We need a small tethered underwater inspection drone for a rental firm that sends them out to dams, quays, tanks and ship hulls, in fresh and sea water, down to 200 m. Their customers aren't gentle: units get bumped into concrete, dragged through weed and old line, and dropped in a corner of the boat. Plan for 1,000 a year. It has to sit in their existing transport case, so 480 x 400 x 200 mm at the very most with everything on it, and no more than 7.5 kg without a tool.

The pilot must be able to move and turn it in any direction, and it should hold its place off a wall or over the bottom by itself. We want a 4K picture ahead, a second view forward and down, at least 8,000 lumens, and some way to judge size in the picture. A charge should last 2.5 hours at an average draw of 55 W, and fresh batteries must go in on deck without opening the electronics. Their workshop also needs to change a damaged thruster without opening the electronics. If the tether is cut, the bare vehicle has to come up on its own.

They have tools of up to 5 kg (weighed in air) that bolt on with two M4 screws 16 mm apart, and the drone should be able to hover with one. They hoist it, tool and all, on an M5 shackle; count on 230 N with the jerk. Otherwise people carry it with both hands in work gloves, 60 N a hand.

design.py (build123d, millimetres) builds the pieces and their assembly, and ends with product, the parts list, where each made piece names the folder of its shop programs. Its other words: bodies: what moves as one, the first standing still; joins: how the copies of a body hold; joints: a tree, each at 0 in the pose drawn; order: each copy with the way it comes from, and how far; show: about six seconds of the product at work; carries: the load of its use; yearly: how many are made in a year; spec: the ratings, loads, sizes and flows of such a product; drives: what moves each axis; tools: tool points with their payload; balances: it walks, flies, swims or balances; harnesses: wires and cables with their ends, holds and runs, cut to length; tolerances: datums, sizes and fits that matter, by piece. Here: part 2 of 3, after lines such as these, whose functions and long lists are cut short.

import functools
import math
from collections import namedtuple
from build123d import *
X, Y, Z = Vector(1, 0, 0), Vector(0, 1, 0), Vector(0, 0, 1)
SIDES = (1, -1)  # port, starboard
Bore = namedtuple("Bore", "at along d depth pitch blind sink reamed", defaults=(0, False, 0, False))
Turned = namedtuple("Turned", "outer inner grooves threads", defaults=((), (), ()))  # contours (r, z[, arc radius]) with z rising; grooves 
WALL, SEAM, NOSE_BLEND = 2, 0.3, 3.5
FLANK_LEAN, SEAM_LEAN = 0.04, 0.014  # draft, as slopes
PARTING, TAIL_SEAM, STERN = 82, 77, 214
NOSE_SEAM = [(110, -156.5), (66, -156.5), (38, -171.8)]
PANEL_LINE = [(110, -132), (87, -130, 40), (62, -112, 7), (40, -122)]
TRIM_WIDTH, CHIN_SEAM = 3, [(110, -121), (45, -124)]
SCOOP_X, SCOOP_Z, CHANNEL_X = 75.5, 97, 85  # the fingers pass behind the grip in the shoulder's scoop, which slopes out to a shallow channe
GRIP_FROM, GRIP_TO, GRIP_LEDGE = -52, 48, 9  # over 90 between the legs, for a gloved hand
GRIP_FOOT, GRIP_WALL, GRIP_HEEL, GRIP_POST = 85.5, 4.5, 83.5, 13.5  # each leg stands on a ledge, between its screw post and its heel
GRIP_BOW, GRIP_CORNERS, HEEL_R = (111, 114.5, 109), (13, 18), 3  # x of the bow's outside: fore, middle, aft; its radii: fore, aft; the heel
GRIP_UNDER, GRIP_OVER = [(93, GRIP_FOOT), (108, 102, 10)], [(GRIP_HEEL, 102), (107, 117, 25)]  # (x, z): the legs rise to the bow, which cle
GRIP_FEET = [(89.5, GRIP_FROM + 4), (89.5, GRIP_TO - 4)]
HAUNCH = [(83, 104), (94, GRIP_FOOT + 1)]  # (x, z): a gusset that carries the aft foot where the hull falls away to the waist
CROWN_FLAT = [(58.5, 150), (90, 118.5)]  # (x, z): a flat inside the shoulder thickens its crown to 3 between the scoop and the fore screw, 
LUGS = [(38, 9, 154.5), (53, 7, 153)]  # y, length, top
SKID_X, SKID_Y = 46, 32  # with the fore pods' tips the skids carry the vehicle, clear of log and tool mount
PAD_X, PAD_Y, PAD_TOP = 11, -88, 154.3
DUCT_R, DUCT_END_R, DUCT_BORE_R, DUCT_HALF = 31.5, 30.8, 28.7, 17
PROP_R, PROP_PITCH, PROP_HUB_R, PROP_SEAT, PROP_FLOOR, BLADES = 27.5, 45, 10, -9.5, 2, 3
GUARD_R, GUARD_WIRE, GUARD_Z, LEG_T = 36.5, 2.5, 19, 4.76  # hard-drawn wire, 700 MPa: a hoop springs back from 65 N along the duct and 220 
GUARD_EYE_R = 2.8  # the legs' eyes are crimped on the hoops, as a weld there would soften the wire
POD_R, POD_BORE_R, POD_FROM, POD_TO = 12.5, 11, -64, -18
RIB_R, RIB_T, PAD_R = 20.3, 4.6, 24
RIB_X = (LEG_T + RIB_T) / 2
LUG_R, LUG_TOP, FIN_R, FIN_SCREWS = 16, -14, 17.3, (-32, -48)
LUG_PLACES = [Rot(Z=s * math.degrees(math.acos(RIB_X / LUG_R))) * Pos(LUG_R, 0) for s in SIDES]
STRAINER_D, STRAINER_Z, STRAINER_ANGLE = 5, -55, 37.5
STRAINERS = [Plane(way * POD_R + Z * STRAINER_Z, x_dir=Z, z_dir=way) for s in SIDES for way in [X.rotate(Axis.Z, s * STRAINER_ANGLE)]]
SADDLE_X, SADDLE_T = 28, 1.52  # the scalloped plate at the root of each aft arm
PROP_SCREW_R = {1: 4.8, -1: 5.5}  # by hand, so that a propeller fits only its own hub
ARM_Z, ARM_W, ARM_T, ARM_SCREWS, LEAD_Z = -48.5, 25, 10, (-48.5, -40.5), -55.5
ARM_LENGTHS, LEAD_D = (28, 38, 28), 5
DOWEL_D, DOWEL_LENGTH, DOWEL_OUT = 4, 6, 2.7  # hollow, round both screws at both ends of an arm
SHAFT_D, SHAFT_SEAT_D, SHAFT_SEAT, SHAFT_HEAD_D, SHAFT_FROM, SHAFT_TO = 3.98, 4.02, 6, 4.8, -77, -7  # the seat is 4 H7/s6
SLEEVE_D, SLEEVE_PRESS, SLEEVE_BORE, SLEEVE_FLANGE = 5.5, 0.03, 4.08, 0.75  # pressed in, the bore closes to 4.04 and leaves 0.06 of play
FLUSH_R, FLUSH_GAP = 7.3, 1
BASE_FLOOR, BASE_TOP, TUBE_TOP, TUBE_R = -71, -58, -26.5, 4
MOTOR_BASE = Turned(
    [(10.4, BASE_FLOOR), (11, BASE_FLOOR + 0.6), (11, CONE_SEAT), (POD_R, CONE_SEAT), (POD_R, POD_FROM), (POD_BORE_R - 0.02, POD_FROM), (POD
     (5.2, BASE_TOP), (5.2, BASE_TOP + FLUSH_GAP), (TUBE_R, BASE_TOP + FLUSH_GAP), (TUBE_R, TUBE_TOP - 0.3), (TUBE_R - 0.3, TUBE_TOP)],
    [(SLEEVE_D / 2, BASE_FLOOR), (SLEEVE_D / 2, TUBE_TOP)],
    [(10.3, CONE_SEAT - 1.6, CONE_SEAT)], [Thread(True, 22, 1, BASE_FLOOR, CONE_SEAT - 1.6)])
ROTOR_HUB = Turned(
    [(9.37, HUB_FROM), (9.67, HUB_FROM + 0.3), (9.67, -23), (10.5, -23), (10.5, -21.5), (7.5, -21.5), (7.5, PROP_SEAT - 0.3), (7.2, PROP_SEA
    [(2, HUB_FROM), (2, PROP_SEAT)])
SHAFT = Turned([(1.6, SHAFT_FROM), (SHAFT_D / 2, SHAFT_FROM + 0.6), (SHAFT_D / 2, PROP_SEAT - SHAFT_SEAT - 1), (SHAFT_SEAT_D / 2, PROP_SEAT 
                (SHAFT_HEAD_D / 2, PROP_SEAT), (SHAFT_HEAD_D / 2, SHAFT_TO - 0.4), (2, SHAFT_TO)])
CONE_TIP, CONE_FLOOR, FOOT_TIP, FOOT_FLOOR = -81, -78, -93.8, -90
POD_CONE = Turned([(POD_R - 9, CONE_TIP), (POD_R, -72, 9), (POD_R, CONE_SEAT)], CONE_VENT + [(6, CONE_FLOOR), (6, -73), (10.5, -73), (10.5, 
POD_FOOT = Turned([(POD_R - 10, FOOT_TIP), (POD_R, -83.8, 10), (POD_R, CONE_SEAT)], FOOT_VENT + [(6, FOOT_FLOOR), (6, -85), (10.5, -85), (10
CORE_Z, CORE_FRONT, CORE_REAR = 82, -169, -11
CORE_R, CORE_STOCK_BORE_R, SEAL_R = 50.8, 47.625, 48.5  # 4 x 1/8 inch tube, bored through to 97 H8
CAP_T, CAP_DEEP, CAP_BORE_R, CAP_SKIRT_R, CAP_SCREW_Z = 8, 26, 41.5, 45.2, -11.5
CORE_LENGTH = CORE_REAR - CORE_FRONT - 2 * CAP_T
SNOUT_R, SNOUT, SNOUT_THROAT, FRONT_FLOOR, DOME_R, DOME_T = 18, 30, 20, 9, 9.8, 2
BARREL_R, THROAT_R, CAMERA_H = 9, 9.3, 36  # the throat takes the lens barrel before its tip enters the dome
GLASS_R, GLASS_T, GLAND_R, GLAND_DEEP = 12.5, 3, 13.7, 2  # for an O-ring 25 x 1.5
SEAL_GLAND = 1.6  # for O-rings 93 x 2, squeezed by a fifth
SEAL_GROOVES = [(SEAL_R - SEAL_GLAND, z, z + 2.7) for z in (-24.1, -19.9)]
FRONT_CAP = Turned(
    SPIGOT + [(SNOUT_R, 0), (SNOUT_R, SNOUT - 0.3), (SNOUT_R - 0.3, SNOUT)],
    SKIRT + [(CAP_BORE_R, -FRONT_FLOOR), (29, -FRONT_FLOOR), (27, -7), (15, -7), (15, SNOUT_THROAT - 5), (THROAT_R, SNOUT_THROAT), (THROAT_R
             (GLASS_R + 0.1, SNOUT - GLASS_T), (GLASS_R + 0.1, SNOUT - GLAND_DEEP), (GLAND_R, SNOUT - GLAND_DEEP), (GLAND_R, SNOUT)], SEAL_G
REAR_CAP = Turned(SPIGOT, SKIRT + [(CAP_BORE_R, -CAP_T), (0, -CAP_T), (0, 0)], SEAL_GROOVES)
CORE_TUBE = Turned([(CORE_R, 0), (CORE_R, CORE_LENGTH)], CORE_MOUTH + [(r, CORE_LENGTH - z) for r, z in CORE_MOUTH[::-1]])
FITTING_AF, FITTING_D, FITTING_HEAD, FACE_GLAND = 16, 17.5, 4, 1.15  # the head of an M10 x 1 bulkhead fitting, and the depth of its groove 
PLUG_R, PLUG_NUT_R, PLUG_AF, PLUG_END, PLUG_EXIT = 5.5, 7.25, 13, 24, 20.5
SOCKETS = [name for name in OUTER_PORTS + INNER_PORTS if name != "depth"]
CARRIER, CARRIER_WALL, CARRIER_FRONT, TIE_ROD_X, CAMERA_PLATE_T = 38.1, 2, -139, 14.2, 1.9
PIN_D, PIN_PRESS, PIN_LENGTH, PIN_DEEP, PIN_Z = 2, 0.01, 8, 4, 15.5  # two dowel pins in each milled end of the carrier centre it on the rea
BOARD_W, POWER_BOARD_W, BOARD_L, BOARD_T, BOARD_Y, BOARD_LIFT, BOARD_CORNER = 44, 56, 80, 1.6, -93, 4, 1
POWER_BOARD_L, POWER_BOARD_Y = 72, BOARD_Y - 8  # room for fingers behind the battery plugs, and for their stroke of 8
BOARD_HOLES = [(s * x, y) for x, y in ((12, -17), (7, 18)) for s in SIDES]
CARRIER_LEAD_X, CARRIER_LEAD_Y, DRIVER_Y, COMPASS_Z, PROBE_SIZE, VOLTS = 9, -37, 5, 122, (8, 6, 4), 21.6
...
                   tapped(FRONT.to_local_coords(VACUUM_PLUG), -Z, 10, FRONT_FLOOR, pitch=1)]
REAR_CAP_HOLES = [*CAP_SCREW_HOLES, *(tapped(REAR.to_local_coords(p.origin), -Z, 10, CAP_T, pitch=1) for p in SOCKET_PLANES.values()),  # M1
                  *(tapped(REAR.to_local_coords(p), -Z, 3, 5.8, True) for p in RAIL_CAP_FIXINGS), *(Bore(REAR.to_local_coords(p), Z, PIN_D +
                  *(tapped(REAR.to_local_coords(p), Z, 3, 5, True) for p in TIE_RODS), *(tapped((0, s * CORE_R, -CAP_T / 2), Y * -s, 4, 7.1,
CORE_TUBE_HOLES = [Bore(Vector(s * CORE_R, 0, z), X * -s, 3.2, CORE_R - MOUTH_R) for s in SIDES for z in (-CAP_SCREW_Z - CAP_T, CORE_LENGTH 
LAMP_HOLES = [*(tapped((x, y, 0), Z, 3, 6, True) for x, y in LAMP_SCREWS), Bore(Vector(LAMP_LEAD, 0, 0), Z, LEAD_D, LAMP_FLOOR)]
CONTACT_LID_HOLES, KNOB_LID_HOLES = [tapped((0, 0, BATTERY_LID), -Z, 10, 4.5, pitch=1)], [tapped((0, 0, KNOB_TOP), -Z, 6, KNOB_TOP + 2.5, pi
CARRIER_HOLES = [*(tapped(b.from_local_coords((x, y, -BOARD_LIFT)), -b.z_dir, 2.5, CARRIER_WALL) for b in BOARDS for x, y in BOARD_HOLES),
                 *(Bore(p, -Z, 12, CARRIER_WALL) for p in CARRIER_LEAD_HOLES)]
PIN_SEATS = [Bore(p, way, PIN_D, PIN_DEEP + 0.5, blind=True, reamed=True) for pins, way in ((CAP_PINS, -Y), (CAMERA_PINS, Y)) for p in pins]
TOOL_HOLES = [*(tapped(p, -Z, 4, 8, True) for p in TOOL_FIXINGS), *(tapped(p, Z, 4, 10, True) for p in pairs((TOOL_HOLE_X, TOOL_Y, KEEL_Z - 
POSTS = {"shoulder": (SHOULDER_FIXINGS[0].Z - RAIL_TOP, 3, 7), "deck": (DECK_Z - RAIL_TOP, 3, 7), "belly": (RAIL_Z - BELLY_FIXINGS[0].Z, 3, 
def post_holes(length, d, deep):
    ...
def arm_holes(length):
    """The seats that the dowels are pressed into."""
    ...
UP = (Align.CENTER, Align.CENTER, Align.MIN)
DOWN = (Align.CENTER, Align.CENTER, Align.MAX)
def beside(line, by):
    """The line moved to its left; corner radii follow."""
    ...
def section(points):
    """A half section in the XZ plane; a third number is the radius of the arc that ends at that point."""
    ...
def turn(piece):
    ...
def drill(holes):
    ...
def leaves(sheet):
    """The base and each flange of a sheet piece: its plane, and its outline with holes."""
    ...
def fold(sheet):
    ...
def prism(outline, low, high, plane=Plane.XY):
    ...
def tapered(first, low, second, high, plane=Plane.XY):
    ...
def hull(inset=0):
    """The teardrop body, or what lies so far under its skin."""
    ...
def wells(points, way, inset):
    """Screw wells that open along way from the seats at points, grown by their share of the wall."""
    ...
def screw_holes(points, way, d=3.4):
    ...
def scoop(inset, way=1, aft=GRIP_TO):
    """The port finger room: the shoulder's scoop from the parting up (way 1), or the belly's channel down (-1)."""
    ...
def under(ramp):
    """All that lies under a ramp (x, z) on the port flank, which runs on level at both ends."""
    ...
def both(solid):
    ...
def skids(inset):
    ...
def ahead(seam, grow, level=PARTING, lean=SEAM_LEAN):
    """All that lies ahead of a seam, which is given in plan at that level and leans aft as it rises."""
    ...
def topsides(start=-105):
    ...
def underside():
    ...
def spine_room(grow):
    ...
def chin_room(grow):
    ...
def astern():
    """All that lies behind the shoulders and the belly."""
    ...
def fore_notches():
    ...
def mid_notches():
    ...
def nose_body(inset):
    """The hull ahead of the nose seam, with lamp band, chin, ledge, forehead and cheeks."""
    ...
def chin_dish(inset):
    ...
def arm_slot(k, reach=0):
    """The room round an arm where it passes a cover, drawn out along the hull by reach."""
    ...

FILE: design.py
def nose_windows():
    window = lambda z, w, h, r, start: tapered(oblong(0, z, w + 0.8, h + 0.8, r + 0.3), start, oblong(0, z, w + 1.8, h + 1.8, r + 0.8), start + 25, Plane.XZ)
    port = lambda x, z, r, start: Solid.make_cone(r + 0.4, r + 0.9, 25, Plane((x, -start, z), z_dir=-Y))
    return [window(CORE_Z, BEZEL_W, BEZEL_H, BEZEL_CORNER, 197), window(BROW_Z, BROW_W, BROW_H, BROW_H / 2 - 1, 179), window(CHIN_PANEL_Z, *CHIN_PANEL, 3, 172),
            port(0, CHIN_DISC_Z, CHIN_DISC_D / 2, 180), *(port(s * LAMP_X, LAMP_Z, LAMP_R, 197) for s in SIDES)]


def make_spine():
    with BuildPart() as spine:
        add(hull())
        add((topsides() & spine_room(0)) - ahead(NOSE_SEAM, 0), mode=Mode.INTERSECT)
        add([tapered(oblong(s * PAD_X, PAD_Y, 6, 24, 2), PAD_TOP - 5, oblong(s * PAD_X, PAD_Y, 4, 22, 1), PAD_TOP) for s in SIDES])
        add(hull(-0.5) & prism(oblong(0, PAD_Y, 2 * PAD_X, 20), PAD_TOP - 4, PAD_TOP))
        add(hull(WALL).cut(*wells(SPINE_FIXINGS, Z, WALL)), mode=Mode.SUBTRACT)
        line = prism(beside(PANEL_LINE, 0.5) + beside(PANEL_LINE, -0.5)[::-1], 70, 170) - hull(0.5)
        add([line, line.mirror(Plane.YZ)], mode=Mode.SUBTRACT)
        add(wells(SPINE_FIXINGS, Z, 0) + screw_holes(SPINE_FIXINGS, Z), mode=Mode.SUBTRACT)
        with BuildSketch(Plane.XY.offset(DECK_Z)):
            with Locations(*((0, y) for y in PORT_YS)):
                Circle(PORT_D / 2 + 2)
            with Locations((0, sum(PORT_YS) / 2)):
                Rectangle(ANCHOR_T + 1, PORT_YS[1] - PORT_YS[0])
        extrude(amount=40, mode=Mode.SUBTRACT)
    return spine.part


def make_trim():
    with BuildPart() as trim:
        add(hull(-2 * SEAM))
        add((topsides() & spine_room(TRIM_WIDTH)) - spine_room(0.05), mode=Mode.INTERSECT)
        add(hull(WALL), mode=Mode.SUBTRACT)
    return trim.part


def shoulder_dents(inset):
    return [scoop(inset), *wells(SHOULDER_FIXINGS[::2], Z, inset)]


def crown(play):
    return prism([*beside(CROWN_FLAT, -play), (100, 160)], 0, 110, Plane.XZ)


def haunch():
    fore, aft, tip = GRIP_TO - GRIP_LEDGE - 1, GRIP_TO + WALL + 1, HAUNCH[1][0]
    return foam_block([(SCOOP_X - 10, fore), (tip, fore), (tip, aft, 2), (SCOOP_X - 10, aft)], PARTING, SCOOP_Z + 10) & under(HAUNCH)


@functools.cache
def make_port_shoulder():
    ledges = [prism(oblong(CHANNEL_X, y, 30, 2 * GRIP_LEDGE), PARTING - 1, GRIP_FOOT) for y in (GRIP_FROM, GRIP_TO)]
    with BuildPart() as shoulder:
        add([hull(), haunch()])
        add([tapered(oblong(0, y, 6, length + 4, 2), top - 8, oblong(0, y, 4, length, 1), top) for y, length, top in LUGS])
        add(topsides(SEAM / 2).cut(spine_room(TRIM_WIDTH + SEAM), astern()), mode=Mode.INTERSECT)
        add(hull(WALL).cut(crown(0), *shoulder_dents(WALL)), mode=Mode.SUBTRACT)
        add([dent.cut(*ledges) for dent in shoulder_dents(0)], mode=Mode.SUBTRACT)
        add(screw_holes(SHOULDER_FIXINGS[::2], Z), mode=Mode.SUBTRACT)
        drill([Bore(Vector(x, y, GRIP_FOOT), -Z, 3.2, GRIP_FOOT - PARTING) for x, y in GRIP_FEET])
    return shoulder.part


def make_starboard_shoulder():
    return mirror(make_port_shoulder(), Plane.YZ)


def grip_plan(inset, way):
    """The bow with its two legs (way 1), or the room between them (-1)."""
    fore, aft, root = GRIP_FROM + SEAM + inset, GRIP_TO - SEAM - inset, GRIP_HEEL + way * inset
    with BuildSketch() as plan:
        with BuildLine():
            bow = ThreePointArc(*((x - inset, y) for x, y in zip(GRIP_BOW, (fore, (fore + aft) / 2, aft))))
            Polyline(bow @ 1, (root, aft), (root, fore), bow @ 0)
        make_face()
        for corner, radius in zip((bow @ 0, bow @ 1), GRIP_CORNERS):
            fillet(plan.vertices().sort_by_distance(corner)[0], radius - inset)
        fillet(plan.vertices().group_by(Axis.X)[0], HEEL_R)
    return plan.sketch


@functools.cache
def make_port_grip():
    top = GRIP_OVER[1][1]
    draft = (top - GRIP_FOOT) * SEAM_LEAN
    with BuildPart() as grip:
        for inset, way, mode in ((0, 1, Mode.ADD), (GRIP_WALL, -1, Mode.SUBTRACT)):
            loft([Plane.XY.offset(GRIP_FOOT) * grip_plan(inset, way), Plane.XY.offset(top) * grip_plan(inset + way * draft, way)], mode=mode)
        add(under(GRIP_OVER) - under(GRIP_UNDER), mode=Mode.INTERSECT)
        with Locations(*((x, y, GRIP_FOOT) for x, y in GRIP_FEET)):
            Cone(3.3, 3.3 - GRIP_POST * SEAM_LEAN, GRIP_POST, align=UP)
            Cone(1.2, 1.1, GRIP_POST - 2, align=UP, mode=Mode.SUBTRACT)
    return grip.part


def make_starboard_grip():
    return mirror(make_port_grip(), Plane.YZ)


def make_chin():
    with BuildPart() as chin:
        add(hull())
        add((underside() & chin_room(-SEAM)).cut(ahead(NOSE_SEAM, 0), *fore_notches()), mode=Mode.INTERSECT)
        add(hull(WALL).cut(*wells(CHIN_FIXINGS, -Z, WALL)), mode=Mode.SUBTRACT)
        add(wells(CHIN_FIXINGS, -Z, 0) + screw_holes(CHIN_FIXINGS, -Z), mode=Mode.SUBTRACT)
    return chin.part


def belly_dents(inset):
    return [*both(scoop(inset, -1)), *wells(BELLY_FIXINGS, -Z, inset)]


def make_belly():
    with BuildPart() as belly:
        add([hull(), *skids(0)])
        add(hull(WALL).fuse(*skids(WALL)).cut(*belly_dents(WALL)), mode=Mode.SUBTRACT)
        add(underside().cut(chin_room(0), astern(), *mid_notches()), mode=Mode.INTERSECT)
        add(belly_dents(0) + screw_holes(BELLY_FIXINGS, -Z) + screw_holes(pairs((SKID_X, SKID_Y, WALL)), -Z, 3), mode=Mode.SUBTRACT)
        with BuildSketch():  # Doppler log, tool mount and trim weights; the hull floods and drains round them
            with Locations((0, LOG_Y)):
                Circle(LOG_D / 2 + 1)
            with Locations((0, TOOL_Y)):
                RectangleRounded(TOOL_SIZE[0] + 2, TOOL_SIZE[1] + 8, 1.5)
            with Locations((0, WEIGHT_Y)):
                SlotCenterToCenter(2 * WEIGHT_X, WEIGHT_D + 3)
        extrude(amount=30, mode=Mode.SUBTRACT)
    return belly.part


def tail_body(inset):
    return hull(inset) & prism(whole([(80, TAIL_SEAM - inset), (80, STERN - inset)]), 0, 170)


def make_tail():
    with BuildPart() as tail:
        add(tail_body(0))
        add(tail_body(WALL), mode=Mode.SUBTRACT)
        add([arm_slot(4, -15), arm_slot(5, -15)], mode=Mode.SUBTRACT)
        with BuildSketch(Plane.XZ.offset(-STERN)):
            with Locations(*((s * BATTERY_X, BATTERY_Z) for s in SIDES)):
                Circle(BATTERY_R + 0.3)
            with Locations((0, BATTERY_Z)):
                Rectangle(10, 16)
            with Locations(*((0, z) for z in ROD_ZS)):
                Circle(2.25)
        extrude(amount=WALL, mode=Mode.SUBTRACT)
    return tail.part


def core_room():
    return Solid.make_cylinder(CORE_R + FLOAT_ROOM, CORE_REAR - CORE_FRONT + PLUG_END + 2, Plane(FRONT.origin, z_dir=Y))


def capsule_bores():
    """They lead each capsule's plug into its socket, whichever way up the vehicle lies."""
    return [Solid.make_cylinder(BATTERY_R + FLOAT_ROOM, STERN - DOCK_Y, plane.offset(DOCK_Y - plane.origin.Y)) for plane in BATTERIES]


def foam_block(outline, base, top):
    """A drafted block on a flat base."""
    return tapered(outline, base, beside([outline[-1], *outline, outline[0]], abs(top - base) * SEAM_LEAN)[1:-1], top)


def trough(half, fore, aft):
    """A channel along the hull, from the port half of its section."""
    return prism(whole(half), -aft, -fore, Plane.XZ)


def upper_pockets():
    """The rooms in the upper float's underside."""
    return [core_room(),
            prism([(-44, 90), (-43, 123, 3), (-30, 123), (-30, 90)], -20, 170, Plane.XZ),  # brow lead
            foam_block(whole([(17.5, PORT_YS[0] - 12), (17.5, -1), (44.5, 17.5), (44.5, 33.5)]), RAIL_Z, DECK_Z + T + 2),  # port deck
            trough([(30.5, RAIL_Z), (14, 127)], DOCK_Y - 1, 100),  # aft ears
            *(Solid.make_cone(3.8, 3.2, 3, Plane((p.X, p.Y, RAIL_TOP - 1))) for p in BELLY_FIXINGS + CLIPS)]  # screw heads and clip barbs


def make_upper_float():
    bow = CORE_FRONT + FLOAT_ROOM
    well = SPINE_FIXINGS[2]
    port = [(23.5, bow), (23.5, FLOAT_FROM), (36.5, FLOAT_FROM), (36.5, bow), (49.5, bow), (49.5, bow + 7), (96, bow + 7), (96, FLOAT_TO), (17, FLOAT_TO),
            (17, well.Y + 5.5), (well.X + 5.5, well.Y + 5.5, 4), (well.X + 5.5, well.Y - 5.5, 4)]
    outline = [*port, (19, well.Y - 5.5), (19, PORT_YS[0] - 10, 9), (-10, PORT_YS[0] - 10, 9), (-10, well.Y - 5.5), *whole(port)[len(port):]]
    with BuildPart() as block:
        add(foam_block(outline, RAIL_TOP, 160))
        add(hull(WALL + FLOAT_PLAY), mode=Mode.INTERSECT)
        add([*both(scoop(WALL + FLOAT_PLAY)), *both(crown(FLOAT_PLAY)), *upper_pockets()], mode=Mode.SUBTRACT)
        add([Solid.make_cone(POST_D / 2 + 0.3, 7.2, 50, Plane((p.X, p.Y, RAIL_Z))) for p in SHOULDER_FIXINGS[:4]], mode=Mode.SUBTRACT)
    return block.part


def lower_pockets():
    """The rooms in the lower float's top."""
    pocket = lambda half, floor: foam_block(whole(half), RAIL_TOP + 1, floor)
    return [core_room(), *capsule_bores(),
            trough([(51, PARTING - 2), (52, 91), (64, 91), (64.5, 110)], -150, 15),  # clips
            pocket([(73.3, -150), (73.3, DOCK_Y)], RAIL_Z - 2),  # rails
            pocket([(SCOOP_X + 2, GRIP_FROM - 5), (SCOOP_X + 2, DOCK_Y)], RAIL_Z - 2),  # where the rails pass close behind the scoops
            pocket([(63, -150), (63, -127)], 73),  # fore leads
            pocket([(63.5, -130), (63.5, -52)], 79.5),  # lamp couplings
            pocket([(100, -102), (100, -70), (72.5, -70), (73.5, -88), (63, -88), (57, -76)], 61),  # mid ears
            trough([(52, 61), (100, 13), (100, 110)], -180, FLOAT_FROM - 7.5),  # fore ears and arms
            pocket([(58, -80), (58, 15)], 63),  # mid and lamp leads
            pocket([(62.5, DOCK_Y - 5), (62.5, DOCK_Y + 1)], 77),  # rails' flanges
            trough([(22.5, 35), (62, 75), (62.5, 110)], DOCK_Y - 1, DOCK_Y + T + 2.5),  # rear bracket
            trough([(5, ROD_ZS[1] - 5), (6, BATTERY_Z - 4), (48, BATTERY_Z - 4), (49, BATTERY_Z - 1), (49.6, 110)], DOCK_Y, 100),  # tail post and capsules
            pocket([(100, FLOAT_TO - 11), (100, 100)], PARTING - 1),  # the waist
            *(Solid.make_cone(*cone, Plane(p + Z, z_dir=way)) for p in BELLY_FIXINGS for cone, way in (((POST_D / 2 + 1.2, 5.2, 60), Z), ((5.6, 6.4, 40), -Z))),  # posts and screw wells
            pocket([(35.5, WEIGHT_Y - 17.5, 16), (35.5, WEIGHT_Y + 9), (28, WEIGHT_Y + 16), (28, LOG_Y - 19), (34, LOG_Y - 8), (34, DOCK_Y - 0.5), (12, LOG_Y + 33)], 0)]  # weights, keel, log and plugs


def make_lower_float():
    skin, bow = WALL + FLOAT_PLAY, CORE_FRONT + FLOAT_ROOM
    flanks = whole([(105, -180), (105, GRIP_FROM - skin), (CHANNEL_X - skin, GRIP_FROM - skin, 6), (CHANNEL_X - skin, 90)])
    with BuildPart() as block:
        add([foam_block(flanks, PARTING, 0), prism(whole([(105, -180), (105, 90)]), PARTING, 110).cut(*both(scoop(skin, aft=90)))])
        add(foam_block(whole([(27, bow), (27, FLOAT_FROM), (40, FLOAT_FROM), (40, bow), (98, bow), (98, FLOAT_TO)]), 5, RAIL_TOP - FLOAT_PLAY), mode=Mode.INTERSECT)
        add(lower_pockets(), mode=Mode.SUBTRACT)
        add(hull(skin), mode=Mode.INTERSECT)
    return block.part


def nose_float_rooms():
    """They open aft, where lamps, camera and sonars stand on the front bracket."""
    way = lambda x, z, w, h, r, deep=40: tapered(oblong(x, z, w + 1, h + 1, r + 0.5), -NOSE_FLOAT_BACK - 1, oblong(x, z, w, h, r), deep - NOSE_FLOAT_BACK, Plane.XZ)
    snout = Solid.make_cone(SNOUT_R + 1, SNOUT_R + 0.4, 40, Plane((0, NOSE_FLOAT_BACK + 1, CORE_Z), z_dir=-Y))
    return [way(0, CORE_Z, BEZEL_W + 1, BEZEL_H + 1, BEZEL_CORNER), snout, *(way(s * (LAMP_X + 15), LAMP_Z, 2 * LAMP_R + 31, 2 * LAMP_R + 1, LAMP_R) for s in SIDES),
            *(way(s * (LAMP_X + 22), LAMP_Z, 30, 90, 2) for s in SIDES), way(0, 45, 29, 60, 2), way(0, 24, 150, 27, 2), way(0, 135, 150, 57, 2), *(way(p.X, p.Z + 5, 12.4, 22.4, 6) for p in NOSE_FIXINGS),
            way(22, 80, 18, 64, 2, 7)]  # the chin sonar's lead


def nose_float_steps(inset):
    """They open forward: the chin's dish, and a step that blunts the edge over the lamps."""
    return [chin_dish(inset), prism([(-215, LAMP_Z + 10 - inset), (inset - 195, LAMP_Z + 11 - inset), (inset - 195, 150), (-215, 150)], -100, 100, Plane.YZ)]


def make_nose_float():
    with BuildPart() as block:
        add(nose_body(WALL + FLOAT_PLAY))
        split(bisect_by=Plane.XZ.offset(-NOSE_FLOAT_BACK))
        add([*nose_float_steps(WALL + FLOAT_PLAY), *nose_float_rooms()], mode=Mode.SUBTRACT)
    return block.part


def tail_rooms():
    return [*capsule_bores(), trough([(4, ROD_ZS[1] - 4.2), (4.2, ROD_ZS[1] + 2), (12, ROD_ZS[1] + 2), (4.5, BATTERY_Z), (4, ROD_ZS[0] + 4.2)], DOCK_Y, STERN)]


def tail_block(start, base, top, *tongue):
    with BuildPart() as block:
        add([foam_block(whole([(53, start), (50.5, STERN - WALL - FLOAT_PLAY)]), base, top), *tongue])
        add(hull(WALL + FLOAT_PLAY), mode=Mode.INTERSECT)
        add(tail_rooms(), mode=Mode.SUBTRACT)
    return block.part


def make_tail_float():
    """Its tongue reaches forward under the aft ears."""
    return tail_block(TAIL_FLOAT_FROM, TAIL_FLOAT_BASE, 150, foam_block(whole([(41, DOCK_Y + 6), (41, TAIL_FLOAT_FROM + 5)]), TAIL_FLOAT_BASE, RAIL_Z - 0.5))


def make_cradle():
    """The float on which the capsules slide to their sockets."""
    return tail_block(TAIL_SEAM, CRADLE_TOP, 10)


# ---------------------------------------------------------------- thruster pieces
STRUT_TOP, SPOKE_FOOT, LAP = -11, 12, 8
FINGER_W, BARB_R, BARB_Z = 8, 30.52, 6  # two fingers of the duct's lip hold the grille: about 35 N on and 55 N off
BLADE_SWEEP, BLADE_THICK = 108, 19  # degrees of the helix
BLADE_MIDDLE, BLADE_TAPER = -2.25, 0.14  # both edges thin alike, as it runs both ways


def make_duct():
    lip = [(30.15, 0), (30.05, LAP - 0.2), (29, LAP - 0.2)]
    barb = [(29.6, BARB_Z - 0.5), (BARB_R - 0.5, BARB_Z - 0.5), (BARB_R, BARB_Z), (BARB_R, BARB_Z + 0.4), (BARB_R - 0.55, BARB_Z + 1.6), (29.6, BARB_Z + 1.6)]  # 25 degrees on, 45 off
    with BuildPart() as duct:
        revolve(section([(DUCT_BORE_R + 0.5, -DUCT_HALF), (DUCT_END_R, -DUCT_HALF), (DUCT_R, 0), *lip, (DUCT_BORE_R, 1 - DUCT_HALF)]), Axis.Z)
        add(revolve(section(barb), Axis.Z, mode=Mode.PRIVATE) & prism(oblong(0, 0, FINGER_W - 1, 3 * DUCT_R), 0, LAP))
        add([prism([(s * FINGER_W / 2, 0), (s * (FINGER_W / 2 + 1), 0), (s * (FINGER_W / 2 + 1.15), LAP), (s * (FINGER_W / 2 - 0.15), LAP)], -DUCT_R, DUCT_R, Plane.XZ) for s in SIDES], mode=Mode.SUBTRACT)
        revolve(section([(9.7, POD_TO - 2), (10.6, POD_TO - 2), (10.9, POD_TO - 1.6), (10.9, POD_TO), (POD_R, POD_TO), (POD_R - 0.2, STRUT_TOP), (7.8, STRUT_TOP), (7.8, STRUT_TOP - 2), (9.5, STRUT_TOP - 2)]), Axis.Z)
        notch = revolve(section([(DUCT_END_R - 0.4, -DUCT_HALF), (DUCT_R, -DUCT_HALF), (DUCT_R, 5 - DUCT_HALF), (DUCT_END_R - 0.25, 5 - DUCT_HALF)]), Axis.Z, 18, mode=Mode.PRIVATE)
        add([notch.rotate(Axis.Z, a - 9) for a in (65, 115, 245, 295)], mode=Mode.SUBTRACT)
        strut = prism(whole([(0.8, -DUCT_HALF), (1.4, 1 - DUCT_HALF), (0.9, STRUT_TOP)]), 11, 29.8, Plane.YZ)
        add([strut.rotate(Axis.Z, 45 + 90 * k) for k in range(4)])
        with BuildSketch(Plane.XY.offset(POD_TO)):
            with Locations(*LUG_PLACES):
                with Locations((-1.4, 0)):
                    SlotOverall(8, 5.2)
                Circle(1.1, mode=Mode.SUBTRACT)
        extrude(amount=LUG_TOP - POD_TO)
    return duct.part


def make_grille():
    skirt = [(28.9, LAP), (30.15, LAP), (30.15, BARB_Z + 1.4), (BARB_R + 0.05, BARB_Z + 0.5), (BARB_R + 0.05, BARB_Z), (30.17, BARB_Z - 0.4), (30.23, 0.3), (30.5, 0)]
    with BuildPart() as grille:
        revolve(section([*skirt, (DUCT_R, 0), (DUCT_R - 0.1, LAP), (DUCT_END_R, DUCT_HALF), (DUCT_BORE_R + 0.3, DUCT_HALF), (DUCT_BORE_R, SPOKE_FOOT)]), Axis.Z)
        revolve(section([(0, DUCT_HALF - 1), (5.5, DUCT_HALF - 1), (7, SPOKE_FOOT), (9, SPOKE_FOOT), (7.2, DUCT_HALF), (0, DUCT_HALF + 1.3, 20.6)]), Axis.Z)
        spoke = prism([(-0.9, SPOKE_FOOT), (0.9, SPOKE_FOOT), (0.6, DUCT_HALF), (-0.6, DUCT_HALF)], 7.1, 29.6, Plane.YZ)
        add([spoke.rotate(Axis.Z, 30 + 60 * k) for k in range(6)])
    return grille.part

def helicoid(hand, first, last, inner, outer, extra=0, steep=1):
    """The slab of the propeller's helix between two angles, run on at both ends by extra degrees; steep scales its pitch."""
    turn = BLADE_SWEEP + 2 * extra
    rise = turn * steep * PROP_PITCH / 360
    foot = BLADE_MIDDLE - rise / 2
    sector = Face.revolve(Edge.make_line((inner, 0, foot), (outer, 0, foot)), last - first, Axis.Z).rotate(Axis.Z, min(hand * (a - turn / 2) for a in (first, last)))
    return Solid.extrude_linear_with_rotation(sector, (0, 0, foot), Z * rise, hand * turn)


def make_propeller(hand):
    top = PROP_SEAT + 14.5
    with BuildSketch(Plane.XY.offset(PROP_SEAT)) as outline:
        Polygon((0, 0), (32, -28), (32, 28), align=None)
        Circle(PROP_R, mode=Mode.INTERSECT)
        fillet(outline.vertices().group_by(Axis.X)[1], 5)
    with BuildPart() as blade:
        extrude(outline.sketch, 16)
        for s in SIDES:
            add(helicoid(hand, -BLADE_THICK / 2, BLADE_THICK / 2, PROP_HUB_R - 1.5 + s / 2, PROP_R + 2 + s, steep=1 + s * BLADE_TAPER), mode=Mode.INTERSECT)
    with BuildPart() as propeller:
        revolve(section([(SHAFT_HEAD_D / 2 + 0.1, PROP_SEAT), (PROP_HUB_R, PROP_SEAT), (PROP_HUB_R - 0.15, top), (8.2, top), (8, PROP_SEAT + PROP_FLOOR), (SHAFT_HEAD_D / 2 + 0.1, PROP_SEAT + PROP_FLOOR)]), Axis.Z)
        add([blade.part.rotate(Axis.Z, 60 + 360 / BLADES * k) for k in range(BLADES)])
        with PolarLocations(PROP_SCREW_R[hand], 2):
            Cylinder(1.1, 30, mode=Mode.SUBTRACT)
    return propeller.part


def make_right_propeller():
    return make_propeller(1)


def make_left_propeller():
    return make_propeller(-1)


def pod_section(bore_r=POD_BORE_R):
    with BuildSketch() as profile:
        Circle(POD_R)
        with Locations((RIB_X, 0)):
            RectangleRounded(RIB_T, 2 * RIB_R, 1)
        with Locations((PAD_R / 2, 0)):
            RectangleRounded(PAD_R, ARM_T - 2, 0.8)
        Circle(bore_r, mode=Mode.SUBTRACT)
    return profile.sketch


def make_pod():
    with BuildPart() as pod:
        extrude(Plane.XY.offset(POD_FROM) * pod_section(), POD_TO - POD_FROM)
        drill(POD_HOLES)
    return pod.part


def arm_section():
    with BuildSketch() as profile:
        RectangleRounded(ARM_T, ARM_W, 4)
        with Locations((0, LEAD_Z - ARM_Z)):
            Circle(2.7, mode=Mode.SUBTRACT)
        with Locations(*((0, z - ARM_Z) for z in ARM_SCREWS)):
            Circle(1.7, mode=Mode.SUBTRACT)
    return profile.sketch


def make_arm(length=ARM_LENGTHS[0]):
    with BuildPart() as arm:
        extrude(Plane((PAD_R, 0, ARM_Z), x_dir=Y, z_dir=X) * arm_section(), length)
        drill(arm_holes(length))
    return arm.part


def make_long_arm():
    return make_arm(ARM_LENGTHS[1])


def saddle_outline():
    with BuildSketch() as outline:
        add(next(leaves(ARM_SADDLE))[1])
        with GridLocations(ARM_T + 17, 13, 2, 2):
            Circle(4.5, mode=Mode.SUBTRACT)
    return outline.sketch


def make_arm_saddle():
    with BuildPart() as saddle:
        extrude(ARM_SADDLE.plane * saddle_outline(), SADDLE_T, dir=X)
    return saddle.part


def make_guard_ring():
    """Threaded through both legs, then closed by a butt weld on the side toward the hull."""
    with BuildPart() as ring:
        Torus(GUARD_R, GUARD_WIRE / 2)
    return ring.part


def guard_leg_outline():
    with BuildSketch() as outline:
        add(next(leaves(GUARD_LEG))[1])
        with Locations(*((GUARD_R, s * GUARD_Z) for s in SIDES)):
            Circle(GUARD_EYE_R)
    return outline.sketch


def make_guard_leg():
    with BuildPart() as leg:
        extrude(guard_leg_outline(), LEG_T)
        drill(GUARD_LEG.drilled)
    return leg.part


# ---------------------------------------------------------------- turned, sheet, sawn and milled pieces
def turned(piece, holes=()):
    with BuildPart() as part:
        turn(piece)
        if holes:
            drill(holes)
    return part.part


def folded(sheet):
    with BuildPart() as part:
        fold(sheet)
        if sheet.drilled:
            drill(sheet.drilled)
    return part.part


def post(length, d, deep, hexagon=False):
    with BuildPart() as part:
        with BuildSketch():
            RegularPolygon(POST_D / 2, 6, major_radius=False) if hexagon else Circle(POST_D / 2)
        extrude(amount=length)
        drill(post_holes(length, d, deep))
    return part.part


def make_motor_base():
    return turned(MOTOR_BASE, MOTOR_BASE_HOLES)


def make_rotor_hub():
    return turned(ROTOR_HUB, ROTOR_HUB_HOLES[1])


def make_left_rotor_hub():
    return turned(ROTOR_HUB, ROTOR_HUB_HOLES[-1])


def make_shaft():
    return turned(SHAFT)


def make_pod_cone():
    return turned(POD_CONE)


def make_pod_foot():
    return turned(POD_FOOT)


def make_core_tube():
    return turned(CORE_TUBE, CORE_TUBE_HOLES)


def make_front_cap():
    return turned(FRONT_CAP, FRONT_CAP_HOLES)


def make_rear_cap():
    return turned(REAR_CAP, REAR_CAP_HOLES)


def make_lamp_body():
    return turned(LAMP_BODY, LAMP_HOLES)


def make_reflector():
    return turned(REFLECTOR)


def make_lamp_ring():
    return turned(LAMP_RING, LAMP_RING_HOLES)


def make_battery_tube():
    return turned(BATTERY_TUBE)


def make_contact_lid():
    return turned(CONTACT_LID, CONTACT_LID_HOLES)


def make_knob_lid():
    return turned(KNOB_LID, KNOB_LID_HOLES)


def make_front_bracket():
    return folded(FRONT_BRACKET)


def make_rear_bracket():
    return folded(REAR_BRACKET)


def make_port_rail():
    return folded(PORT_RAIL)


def make_starboard_rail():
    return folded(STARBOARD_RAIL)


def make_keel():
    return folded(KEEL)


def make_port_deck():
    return folded(PORT_DECK)


def make_anchor():
    return folded(ANCHOR)


def lock_plate_outline():
    """A sector that covers both capsules. Loosened and swung to either side, it frees one and still holds the other."""
    with BuildSketch() as outline:
        Polygon((0, 0), *(tuple(-Y.rotate(Axis.Z, a) * 2 * LOCK_R)[:2] for a in (-LOCK_ANGLE, 0, LOCK_ANGLE)), align=None)
        Circle(LOCK_R, mode=Mode.INTERSECT)
        Circle(LOCK_HUB_R)
        fillet([v for v in outline.vertices() if v.Y < -1], 2)
        Circle(2.25, mode=Mode.SUBTRACT)
    return outline.sketch


def make_lock_plate():
    with BuildPart() as plate:
        extrude(LOCK_PLATE.plane * lock_plate_outline(), LOCK_T)
    return plate.part


def make_camera_plate():
    return folded(CAMERA_PLATE)


def make_shoulder_post():
    return post(*POSTS["shoulder"])


def make_deck_post():
    return post(*POSTS["deck"])


def make_belly_post():
    return post(*POSTS["belly"])


def make_tail_post():
    return post(*POSTS["tail"], hexagon=True)


def carrier_section():
    with BuildSketch() as profile:
        RectangleRounded(CARRIER, CARRIER, 1.5)
        RectangleRounded(CARRIER - 2 * CARRIER_WALL, CARRIER - 2 * CARRIER_WALL, 0.5, mode=Mode.SUBTRACT)
        with PolarLocations(PIN_Z + 0.75, 2, 90):
            SlotCenterToCenter(1.5, 4)
    return profile.sketch


def make_carrier():
    with BuildPart() as carrier:
        extrude(REAR.offset(-CAP_T) * carrier_section(), CARRIER_FRONT - CORE_REAR + CAP_T)
        drill(CARRIER_HOLES + PIN_SEATS)
    return carrier.part


def make_tool_mount():
    with BuildPart() as mount:
        with Locations((0, TOOL_Y, KEEL_Z)):
            Box(*TOOL_SIZE, align=DOWN)
        drill(TOOL_HOLES)
    return mount.part


def make_bezel():
    with BuildPart() as bezel:
        with BuildSketch():
            RectangleRounded(BEZEL_W, BEZEL_H, BEZEL_CORNER)
            Circle(BEZEL_HOLE / 2, mode=Mode.SUBTRACT)
        extrude(amount=BEZEL_T)
        with BuildSketch(Plane.XY.offset(BEZEL_FLOOR)):
            RectangleRounded(BEZEL_W - 2 * BEZEL_RIM, BEZEL_H - 2 * BEZEL_RIM, BEZEL_CORNER - BEZEL_RIM)
        extrude(amount=BEZEL_T, mode=Mode.SUBTRACT)
        with Locations(*pairs((BEZEL_SCREW_X, 0, BEZEL_FLOOR))):
            CounterSinkHole(1.1, 2.25, counter_sink_angle=90)
    return bezel.part


def make_board(width=BOARD_W, length=BOARD_L):
    """The drive and control boards share one outline."""
    with BuildPart() as board:
        with BuildSketch():
            RectangleRounded(width, length, BOARD_CORNER)
            with Locations(*BOARD_HOLES):
                Circle(1.35, mode=Mode.SUBTRACT)
        extrude(amount=BOARD_T)
    return board.part


def make_power_board():
    return make_board(POWER_BOARD_W, POWER_BOARD_L)


# ---------------------------------------------------------------- bought pieces
HEADS = {"cap": {2: (3.8, 2), 2.5: (4.5, 2.5), 3: (5.5, 3), 4: (7, 4)}, "button": {2.5: (4.7, 1.4), 2.9: (5.5, 2.4), 3: (5.7, 1.65), 4: (7.6, 2.2)}}
KEYS = {2: 1.3, 2.5: 1.5, 2.9: 1.5, 3: 2, 4: 2.5}


def screw(kind, d, length):
    r = d / 2
    if kind == "sunk":
        head = [(r, -0.62 * d), (1.12 * d, 0)]
    else:
        across, high = HEADS[kind][d]
        crown = [(across / 2, high - 0.3), (across / 2 - 0.3, high)] if kind == "cap" else [(across / 2, 0.25), (0.4 * across, 0.65 * high), (0.23 * across, high)]
        head = [(r, 0), (across / 2, 0), *crown]
    with BuildPart() as part:
        revolve(section([(0, -length), (0.76 * r, -length), (r, 0.24 * r - length), *head, (0, head[-1][1])]), Axis.Z)
        with BuildSketch(Plane.XY.offset(head[-1][1])):
            RegularPolygon(KEYS[d] / 2, 6, major_radius=False)
        extrude(amount=-0.35 * d, mode=Mode.SUBTRACT)
    return part.part


def stack(*steps, bore=0):
    """Round steps (diameter, from, to) on one axis; a negative diameter is a hexagon across its flats."""
    with BuildPart() as part:
        for d, low, high in steps:
            with BuildSketch(Plane.XY.offset(low)):
                Circle(d / 2) if d > 0 else RegularPolygon(-d / 2, 6, major_radius=False)
                if bore:
                    Circle(bore / 2, mode=Mode.SUBTRACT)
            extrude(amount=high - low)
    return part.part


def brick(*size):
    with BuildPart() as part:
        Box(*size, align=UP)
    return part.part


def o_ring(bore, cord):
    with BuildPart() as ring:
        Torus((bore + cord) / 2, cord / 2)
    return ring.part


def stator():
    with BuildPart() as part:
        add(stack((18, BASE_TOP + FLUSH_GAP, BASE_TOP + 4.5), (16.4, BASE_TOP + 4.5, TUBE_TOP - 1), bore=2 * TUBE_R + 0.06))
        with Locations((0, 0, BASE_TOP + 7)), PolarLocations(8.2, 9, 20):
            Box(1.2, 1.2, 21, align=UP, mode=Mode.SUBTRACT)
    return part.part


def magnet_bell():
    return turned(Turned([(10.5, BASE_TOP + 5.3), (10.5, -23)], [(8.5, BASE_TOP + 5.3), (8.5, TUBE_TOP), (9.7, TUBE_TOP), (9.7, -23)]))


def shaft_collar():
    with BuildPart() as collar:
        add(stack((8, -2.5, 2.5), bore=4.01))
        drill([tapped((4, 0, 0), -X, 2.5, 2.5)])
    return collar.part


def set_screw():
    with BuildPart() as part:
        turn(Turned([(0.75, -3), (1.25, -2.5), (1.25, 0)]))
        add(stack((-1.3, -1.2, 0)), mode=Mode.SUBTRACT)
    return part.part


def fitting(*steps, d=10, across=(FITTING_AF, FITTING_D), reach=CAP_T + 1):
    """A threaded bulkhead fitting: a hexagon with turned corners, the groove of its face seal, and what stands on it."""
    with BuildPart() as part:
        add(stack((-across[0], 0, FITTING_HEAD)) & stack((across[1], 0, FITTING_HEAD)))
        add(stack((d + 4.2, 0, FACE_GLAND)), mode=Mode.SUBTRACT)
        add(stack((d, -reach, FITTING_HEAD), *steps))
    return part.part


def vacuum_plug():
    with BuildPart() as plug:
        add(fitting(across=(2 * FITTING_D, FITTING_D)))
        add(stack((-5, 0, FITTING_HEAD)), mode=Mode.SUBTRACT)
    return plug.part


def wet_plug(angled):
    """Its M12 x 1 coupling nut has a hexagon for the slotted torque socket of M12 plugs, 18.5 across, which passes the lead and its neighbours."""
    with BuildPart() as plug:
        turn(Turned([(PLUG_NUT_R, FITTING_HEAD + 0.5), (PLUG_NUT_R, 13.8), (PLUG_R, 13.8), (PLUG_R, PLUG_END)], [(6, FITTING_HEAD + 0.5), (6, 13), (0, 13), (0, PLUG_END)]))
        add(stack((-PLUG_AF, 13.8, 17.3)) & stack((2 * PLUG_NUT_R, 0, PLUG_END)))
        if angled:
            add(Solid.make_cylinder(3, PLUG_NUT_R, Plane((0, 0, PLUG_EXIT), z_dir=X)))
    return plug.part


def deck_port():
    top = PORT_TOP - DECK_Z - T
    return stack((10, -T, 0), (PORT_D - 1, 0, 19), (-PORT_D, 19, 22.5), (PORT_D - 1, 22.5, 23.5), (-PORT_D, 23.5, top), (8, top, top + 6))


def strainer():
    return turned(Turned([(STRAINER_D / 2 - 0.03, POD_BORE_R - POD_R), (STRAINER_D / 2 - 0.03, 0), (3, 0), (3, 0.3)], [(2.2, POD_BORE_R - POD_R), (2.2, 0), (0, 0), (0, 0.3)]))


def led_module():
    """Its leads come up through the notch to the pads on its front."""
    with BuildPart() as module:
        add(stack((2 * LED_R, LAMP_FLOOR, LAMP_FLOOR + LED_T), (9.5, LAMP_FLOOR + LED_T, LAMP_LEDGE + 0.5)))
        add(prism(oblong(LAMP_LEAD + 2.5, 0, LEAD_D + 5, LEAD_D + 1, 2), LAMP_FLOOR, LAMP_LEDGE), mode=Mode.SUBTRACT)
    return module.part


def port_cap():
    with BuildPart() as cap:
        turn(Turned([(5.5, 0), (5.5, 11), (4, 12.5, 1.5)], [(3.5, 0), (3.5, 6), (0, 6), (0, 12.5)]))
        with Locations((0, -6, 9.5)):
            Box(4, 12, 5)
    return cap.part


def camera_dome():
    """Its centre lies at the lens's pupil, so water doesn't narrow the view."""
    with BuildPart() as dome:
        Sphere(DOME_R, arc_size1=0, align=UP)
        Sphere(DOME_R - DOME_T, mode=Mode.SUBTRACT)
        add(stack((2 * GLASS_R, -GLASS_T, 0), bore=2 * (DOME_R - DOME_T)))
    return dome.part


def battery_socket():
    with BuildPart() as socket:
        add(stack((-19, 0, 3), (16, 3, 12)))
        revolve(section([(0, 0), (8.2, 0), (6.05, 2.5), (6.05, 9.5), (0, 9.5)]), Axis.Z, mode=Mode.SUBTRACT)
    return socket.part


def camera():
    front = CARRIER_FRONT - CAMERA_PLATE_T
    with BuildPart() as unit:
        add(prism(oblong(0, CORE_Z, 21, CAMERA_H, 2), -front, 17 - front, Plane.XZ))
        add(FRONT * turned(Turned([(BARREL_R, CORE_FRONT - front + 17), (BARREL_R, SNOUT - GLASS_T - 1), (6.5, SNOUT - GLASS_T - 1), (6.5, SNOUT + 1), (1, SNOUT + 3.4, 10)])))
        with Locations(CAMERA_SOCKET):
            Box(11.6, 4.6, 3.2, align=DOWN, mode=Mode.SUBTRACT)  # JST GH 8
        drill([tapped(p - Y * CAMERA_PLATE_T, -Y, 3, 6, True) for p in CAMERA_FIXINGS])
        drill([Bore(p - Y * CAMERA_PLATE_T, -Y, PIN_D + 0.03, 3, blind=True) for p in CAMERA_PINS])
    return unit.part


def brow_head():
    with BuildPart() as head:
        with BuildSketch(Plane((0, BRACKET_Y, BROW_Z), x_dir=X, z_dir=-Y)):
            SlotOverall(BROW_W, BROW_H)
        extrude(amount=BRACKET_Y - BROW_FRONT)
        fillet(head.faces().sort_by(Axis.Y)[0].edges(), 2)
        middle = Plane((0, DISC_Y + 1, BROW_Z - 1.5), x_dir=X, z_dir=(-Y).rotate(Axis.X, DISC_TURN))
        add([Solid.make_cone(DISC_D / 2 + 1, DISC_D / 2, 10, p.offset(-11)) for p in DISCS] + [Solid.make_cylinder(DISC_D / 2 - 0.5, 11, middle.offset(-11))])
        add([Solid.make_cylinder(DISC_D / 2 - 1.5, 1.5, p.offset(-1)) for p in DISCS])
        drill([tapped(p - Y * T, -Y, 3, 7, True) for p in SONAR_FIXINGS[:2]])
    return head.part


def chin_window():
    return prism(oblong(0, 0, *CHIN_GLASS[:2], 2.5), -CHIN_GLASS[2], 0)


def chin_camera():
    front = -CHIN_GLASS[2] - 0.2
    return turned(Turned([(CHIN_LENS_D / 2, -CHIN_LENS_DEEP), (CHIN_LENS_D / 2, front - 1.5), (2.5, front - 1.5), (2.5, front)], [(0, -CHIN_LENS_DEEP), (0, front - 0.5), (1.2, front - 0.5), (2, front)]))


def chin_head():
    with BuildPart() as head:
        add(prism(oblong(0, 43, 28, 32, 4), -BRACKET_Y, 196, Plane.XZ) & nose_body(WALL + 0.6))
        add(chin_dish(WALL + 0.6), mode=Mode.SUBTRACT)
        add(prism(oblong(0, CHIN_PANEL_Z, *CHIN_PANEL, 3), -BRACKET_Y, 196, Plane.XZ) & nose_body(0.5))
        add(Solid.make_cylinder(CHIN_DISC_D / 2, 35, Plane((0, BRACKET_Y, CHIN_DISC_Z), z_dir=-Y)).split(CHIN_DISC, Keep.BOTTOM))
        add([CHIN_WINDOW.location * room for room in (chin_window(), stack((CHIN_LENS_D, -CHIN_LENS_DEEP, 0)))], mode=Mode.SUBTRACT)
        drill([tapped(p - Y * T, -Y, 3, 7, True) for p in SONAR_FIXINGS[2:]])
    return head.part


def doppler_log():
    with BuildPart() as log:
        turn(Turned([(LOG_D / 2 - 3, -LOG_H), (LOG_D / 2, 3 - LOG_H, 3), (LOG_D / 2, 0)]))
        beam = Solid.make_cylinder(9, 8, Plane((15, 0, 3.4 - LOG_H), z_dir=(-Z).rotate(Axis.Y, -21)))
        add([beam.rotate(Axis.Z, 45 + 90 * k) for k in range(4)], mode=Mode.SUBTRACT)
        drill([tapped(p, -Z, 4, 8, True) for p in pairs((LOG_SCREW_X, 0, 0))])
    return log.part


def cell_pack():
    """Three 18650 cells abreast and two end to end, between moulded holders that cover their links."""
    length = BATTERY_LENGTH - 2 * BATTERY_SPIGOT - PACK_PLAY
    with BuildPart() as pack:
        with BuildSketch(Plane.XY.offset(BATTERY_SPIGOT)):
            with PolarLocations(10.7, 3, 30):
                Circle(9.5)
            with Locations((0, 5)):
                Rectangle(14, 16)  # protection board
        extrude(amount=length)
        with BuildSketch(*(Plane.XY.offset(BATTERY_SPIGOT + z) for z in (0, length - HOLDER_T))):
            Circle(BATTERY_BORE_R - 0.5)
            with Locations((0, 18)):
                Rectangle(9, 10, mode=Mode.SUBTRACT)  # for the leads, and for gas on its way to the valve
        extrude(amount=HOLDER_T)
        with Locations((0, 15, PACK_LEAD_Z)):
            Box(9, 7, 8, align=UP)  # where the leads leave the board
    return pack.part


def cell_pad():
    """As it sits, squeezed by a third."""
    return stack((36, -BATTERY_SPIGOT - PACK_PLAY - 0.2, LID_HOLLOW[-1][1]), bore=28)


def lead_sleeve(length):
    return stack((LEAD_D + 0.15, -length, 0), bore=4.1)

def cable_clip():
    with BuildPart() as clip:
        turn(Turned([(2.5, -2), (2.5, 0), (1.65, 0), (1.65, RAIL_T + 0.05), (2.05, RAIL_T + 0.05), (1.4, RAIL_T + 1.4)]))
        Box(5, 1.4, RAIL_T + 2, align=UP, mode=Mode.SUBTRACT)
        with BuildSketch(Plane.XZ), Locations((0, -CLIP_DROP)):
            Circle(2.8)
            Circle(1.85, mode=Mode.SUBTRACT)
        extrude(amount=2, both=True)
    return clip.part


def thermal_pad():
    with BuildPart() as pad:
        with Locations((0, DRIVER_Y, 0)):
            Box(36, 14, BOARD_LIFT + 0.5, align=DOWN)  # as thick as before it is squeezed
    return pad.part


# ---------------------------------------------------------------- assembly
HANDS = (1, -1, -1, 1, 1, -1)  # each pair turns against itself
HANDED = {hand: [t for t, h in zip(THRUSTERS, HANDS) if h == hand] for hand in SIDES}
COLLAR_Z = BASE_FLOOR - SLEEVE_FLANGE - 2.6
LEG_PLACES = [Plane((-s * LEG_T / 2, 0, 0), x_dir=Y * s, z_dir=X * s).location for s in SIDES]
LID_PLACES = [Plane(b.origin, x_dir=X, z_dir=-Y) for b in BATTERIES] + [b.offset(BATTERY_LENGTH) for b in BATTERIES]
PLUG_SEATS, VALVE_SEATS = [p.offset(BATTERY_LID) for p in LID_PLACES[:2]], [p.offset(KNOB_TOP) for p in LID_PLACES[2:]]
VACUUM_PLANE = Plane(VACUUM_PLUG, x_dir=X, z_dir=-Y)
GLASS_SEATS = [FRONT.offset(SNOUT), *(lamp.offset(RING_SEAT) for lamp in LAMPS)]


def on(planes, piece, places=(Location(),)):
    return [plane.location * place * piece for plane in planes for place in places]


def at(points, way, lift, piece):
    """Copies whose z points along way, lifted that way off the points."""
    return [facing(p + way * lift, way) * piece for p in points]


def on_rail(points):
    return [Vector(p.X, p.Y, RAIL_Z) for p in points]


if __name__ == "__main__":
    board, m2x6, m3x6, m3x8, m4x8 = make_board(), screw("cap", 2, 6), screw("button", 3, 6), screw("button", 3, 8), screw("button", 4, 8)
    dowel, weight = stack((DOWEL_D, DOWEL_OUT - DOWEL_LENGTH, DOWEL_OUT), bore=3.2), stack((WEIGHT_D, 0, WEIGHT_T), bore=4.3)
    assembly = Compound(children=[
        REAR.location * make_rear_cap(),  # Rear cap-1
        FRONT.location * make_front_cap(),  # Front cap-1
        REAR.offset(-CAP_T - CORE_LENGTH).location * make_core_tube(),  # Core tube-1
        *on([REAR, FRONT], o_ring(2 * SEAL_R - SEAL_GLAND - 2, 2), [Pos(Z=(low + high) / 2) for _, low, high in SEAL_GROOVES]),  # Core seal
        *on([REAR, FRONT], m3x6, [facing((s * CORE_R, 0, CAP_SCREW_Z), X * s) for s in SIDES]),  # Core screw
        GLASS_SEATS[0].location * camera_dome(),  # Dome-1
        *on(GLASS_SEATS[1:], stack((2 * GLASS_R, -GLASS_T, 0))),  # Window
        *on(GLASS_SEATS, o_ring(25, 1.5), [Pos(Z=-GLAND_DEEP / 2)]),  # Window seal
        GLASS_SEATS[0].location * make_bezel(),  # Bezel-1
        *on(GLASS_SEATS[:1], screw("sunk", 2, 8), [Pos(s * BEZEL_SCREW_X, 0, BEZEL_FLOOR) for s in SIDES]),  # Bezel screw
        *on([SOCKET_PLANES[name] for name in SOCKETS], fitting((12, FITTING_HEAD, 13))),  # Bulkhead socket
        *on([SOCKET_PLANES[name] for name in STRAIGHT], wet_plug(False)),  # Straight plug
        *on([SOCKET_PLANES[name] for name in ANGLED], wet_plug(True)),  # Angled plug
        SOCKET_PLANES["depth"].location * fitting((9, FITTING_HEAD, 7)),  # Depth sensor-1
        VACUUM_PLANE.location * vacuum_plug(),  # Vacuum plug-1
        *on([*SOCKET_PLANES.values(), VACUUM_PLANE, *PLUG_SEATS], o_ring(10.5, 1.5), [Pos(Z=FACE_GLAND / 2)]),  # Fitting seal
        Pos(PROBE) * brick(*PROBE_SIZE),  # Leak probe-1
        Location() * make_carrier(),  # Carrier-1
        *[facing(h.at, h.along) * stack((PIN_D + PIN_PRESS, PIN_DEEP - PIN_LENGTH, PIN_DEEP)) for h in PIN_SEATS],  # Carrier dowel
        Location() * make_camera_plate(),  # Camera plate-1
        Location() * camera(),  # Camera-1
        *at(CAMERA_FIXINGS, Y, 0, m3x6),  # Camera screw
        facing((0, CARRIER_FRONT, COMPASS_Z), Y, X) * brick(14, 8, 3),  # Compass-1
        *at(TIE_RODS, Y, 4.5, stack((3, -130, 0))),  # Tie rod
        *at(pairs((TIE_ROD_X, CARRIER_FRONT, CORE_Z)), -Y, CAMERA_PLATE_T, stack((-5.5, 0, 2.4), bore=3)),  # Tie rod nut
        *on(BOARDS[:2], board),  # Drive board
        BOARDS[2].location * make_power_board(),  # Power board-1
        BOARDS[3].location * board,  # Control board-1
        *on(BOARDS[:2], thermal_pad()),  # Thermal pad
        *on(BOARDS, stack((4.5, -BOARD_LIFT, 0), bore=2.7), [Pos(*p) for p in BOARD_HOLES]),  # Board spacer
        *on(BOARDS, screw("button", 2.5, 10), [Pos(*p, BOARD_T) for p in BOARD_HOLES]),  # Board screw
        Location() * make_front_bracket(),  # Front bracket-1
        Location() * make_rear_bracket(),  # Rear bracket-1
        Location() * make_port_rail(),  # Port rail-1
        Location() * make_starboard_rail(),  # Starboard rail-1
        *[Pos(p) * cable_clip() for p in CLIPS],  # Cable clip
        Location() * make_keel(),  # Keel-1
        *at(BRACKET_FIXINGS, -Y, 0, m3x8),  # Bracket screw
        *at(RAIL_CAP_FIXINGS, Y, RAIL_T, m3x8),  # Rail screw
        *at(RAIL_FRONT_FIXINGS, -Y, T, m3x6),  # Tab screw
        *at(RAIL_DOCK_FIXINGS + KEEL_DOCK_FIXINGS, Y, T, m3x6),  # Tab screw
        *at([Vector(0, CAP_MIDDLE, KEEL_Z)], -Z, 0, m4x8),  # Keel screw
        *at(LOG_FIXINGS + TOOL_FIXINGS, Z, T, m4x8),  # Keel screw
        Location() * make_tool_mount(),  # Tool mount-1
        Pos(0, LOG_Y, KEEL_Z) * doppler_log(),  # Doppler log-1
        Location() * brow_head(),  # Brow sonar-1
        *on(DISCS, stack((DISC_D, -1, 0.6), bore=DISC_D - 3)),  # Transducer rim
        *at(pairs((LASER_X, BROW_FRONT, BROW_Z)), -Y, 0, turned(Turned([(5.5, 0), (5.5, 4), (5, 4.5)], [(0, 0), (0, 2), (3.5, 2), (4, 4.5)]))),  # Laser window
        Location() * chin_head(),  # Chin sonar-1
        CHIN_DISC.location * stack((CHIN_DISC_D, 0, 0.6), bore=CHIN_DISC_D - 2),  # Chin rim-1
        CHIN_WINDOW.location * chin_window(),  # Chin window-1
        CHIN_WINDOW.location * chin_camera(),  # Chin camera-1
        *at(SONAR_FIXINGS, Y, 0, screw("sunk", 3, 8)),  # Sonar screw
        *on(LAMPS, make_lamp_body()),  # Lamp body
        *on(LAMPS, led_module()),  # LED module
        *on(LAMPS, make_reflector()),  # Reflector
        *on(LAMPS, make_lamp_ring()),  # Lamp ring
        *on(LAMPS, m3x8, [facing((*p, -T), -Z) for p in LAMP_SCREWS]),  # Lamp screw
        *at(on_rail(SHOULDER_FIXINGS[:4]), Z, RAIL_T, make_shoulder_post()),  # Shoulder post
        *at(on_rail(DECK_FIXINGS), Z, RAIL_T, make_deck_post()),  # Deck post
        *at(BELLY_FIXINGS, Z, 0, make_belly_post()),  # Belly post
        *at(on_rail(SHOULDER_FIXINGS[:4] + DECK_FIXINGS), -Z, 0, m3x8),  # Post screw
        *at(on_rail(BELLY_FIXINGS), Z, RAIL_T, m3x8),  # Post screw
        *at(DECK_FIXINGS, Z, T, m3x8),  # Post screw
        *at(TAIL_FIXINGS, Y, T, make_tail_post()),  # Tail post
        *at(TAIL_FIXINGS, -Y, 0, stack((4, -10, 0), (-7, 0, 2.8))),  # Tail bolt
        *at([Vector(0, STERN, ROD_ZS[0])], Y, STERN_WEIGHTS * WEIGHT_T, screw("button", 4, 16)),  # Tail screw
        *at(WEIGHT_FIXINGS, Z, T, screw("button", 4, 25)),  # Weight stud
        *[copy for k in range(KEEL_WEIGHTS) for copy in at(WEIGHT_FIXINGS, -Z, k * WEIGHT_T, weight)],  # Trim weight
        *[facing((0, STERN + k * WEIGHT_T, ROD_ZS[0]), Y) * weight for k in range(STERN_WEIGHTS)],  # Trim weight
        *at(WEIGHT_FIXINGS, -Z, KEEL_WEIGHTS * WEIGHT_T, stack((-7, 0, 3.2), bore=4)),  # Weight nut
        Location() * make_port_deck(),  # Port deck-1
        Location() * make_anchor(),  # Anchor-1
        *at([Vector(0, CAP_MIDDLE, ANCHOR_TOP)], Z, 0, screw("button", 4, 35)),  # Anchor bolt
        *at([ANCHOR_FOOT], -Z, T, screw("button", 4, 10)),  # Anchor screw
        *at([Vector(0, y, DECK_Z) for y in PORT_YS], Z, T, deck_port()),  # Deck port
        *[Pos(0, y, PORT_TOP) * port_cap() for y in PORT_YS],  # Port cap
        *on(THRUSTERS, make_pod()),  # Pod
        *on(THRUSTERS, strainer(), [p.location for p in STRAINERS]),  # Strainer
        *on(THRUSTERS, make_motor_base()),  # Motor base
        *on(THRUSTERS, stack((SLEEVE_D + SLEEVE_PRESS, -6, 0), (9.5, 0, SLEEVE_FLANGE), bore=SLEEVE_BORE), [Pos(Z=TUBE_TOP), facing(Z * BASE_FLOOR, -Z)]),  # Sleeve bearing
        *on(THRUSTERS, screw("button", 2.5, 6), [facing(BASE_SCREW, -X)]),  # Pod screw
        *on(THRUSTERS, stator()),  # Stator
        *on(THRUSTERS, magnet_bell()),  # Rotor
        *on(HANDED[1], make_rotor_hub()),  # Rotor hub
        *on(HANDED[-1], make_left_rotor_hub()),  # Left rotor hub
        *on(THRUSTERS, make_shaft()),  # Shaft
        *on(THRUSTERS, shaft_collar(), [Pos(Z=COLLAR_Z)]),  # Shaft collar
        *on(THRUSTERS, set_screw(), [facing((SHAFT_D / 2 + 3, 0, COLLAR_Z), X)]),  # Collar screw
        *on(HANDED[1], make_right_propeller()),  # Right propeller
        *on(HANDED[-1], make_left_propeller()),  # Left propeller
        *[t.location * Pos(s * PROP_SCREW_R[hand], 0, PROP_SEAT + PROP_FLOOR) * m2x6 for t, hand in zip(THRUSTERS, HANDS) for s in SIDES],  # Propeller screw
        *on(THRUSTERS, make_duct()),  # Duct
        *on(THRUSTERS, screw("cap", 2, 8), [Pos(Z=LUG_TOP) * lug for lug in LUG_PLACES]),  # Duct screw
        *on(THRUSTERS, make_grille()),  # Grille
        *on(THRUSTERS, make_guard_ring(), [Pos(Z=s * GUARD_Z) for s in SIDES]),  # Guard ring
        *on(THRUSTERS, make_guard_leg(), LEG_PLACES),  # Guard leg
        *on(THRUSTERS, screw("button", 2.5, 8), [facing((-LEG_T / 2, s * FIN_R, z), -X) for s in SIDES for z in FIN_SCREWS]),  # Guard screw
        *on(THRUSTERS[:2], make_pod_foot()),  # Pod foot
        *on(THRUSTERS[2:], make_pod_cone()),  # Pod cone
        *on(THRUSTERS[:2], strainer(), [Pos(Z=FOOT_FLOOR)]),  # Strainer
        *on(THRUSTERS[2:], strainer(), [Pos(Z=CONE_FLOOR)]),  # Vent strainer
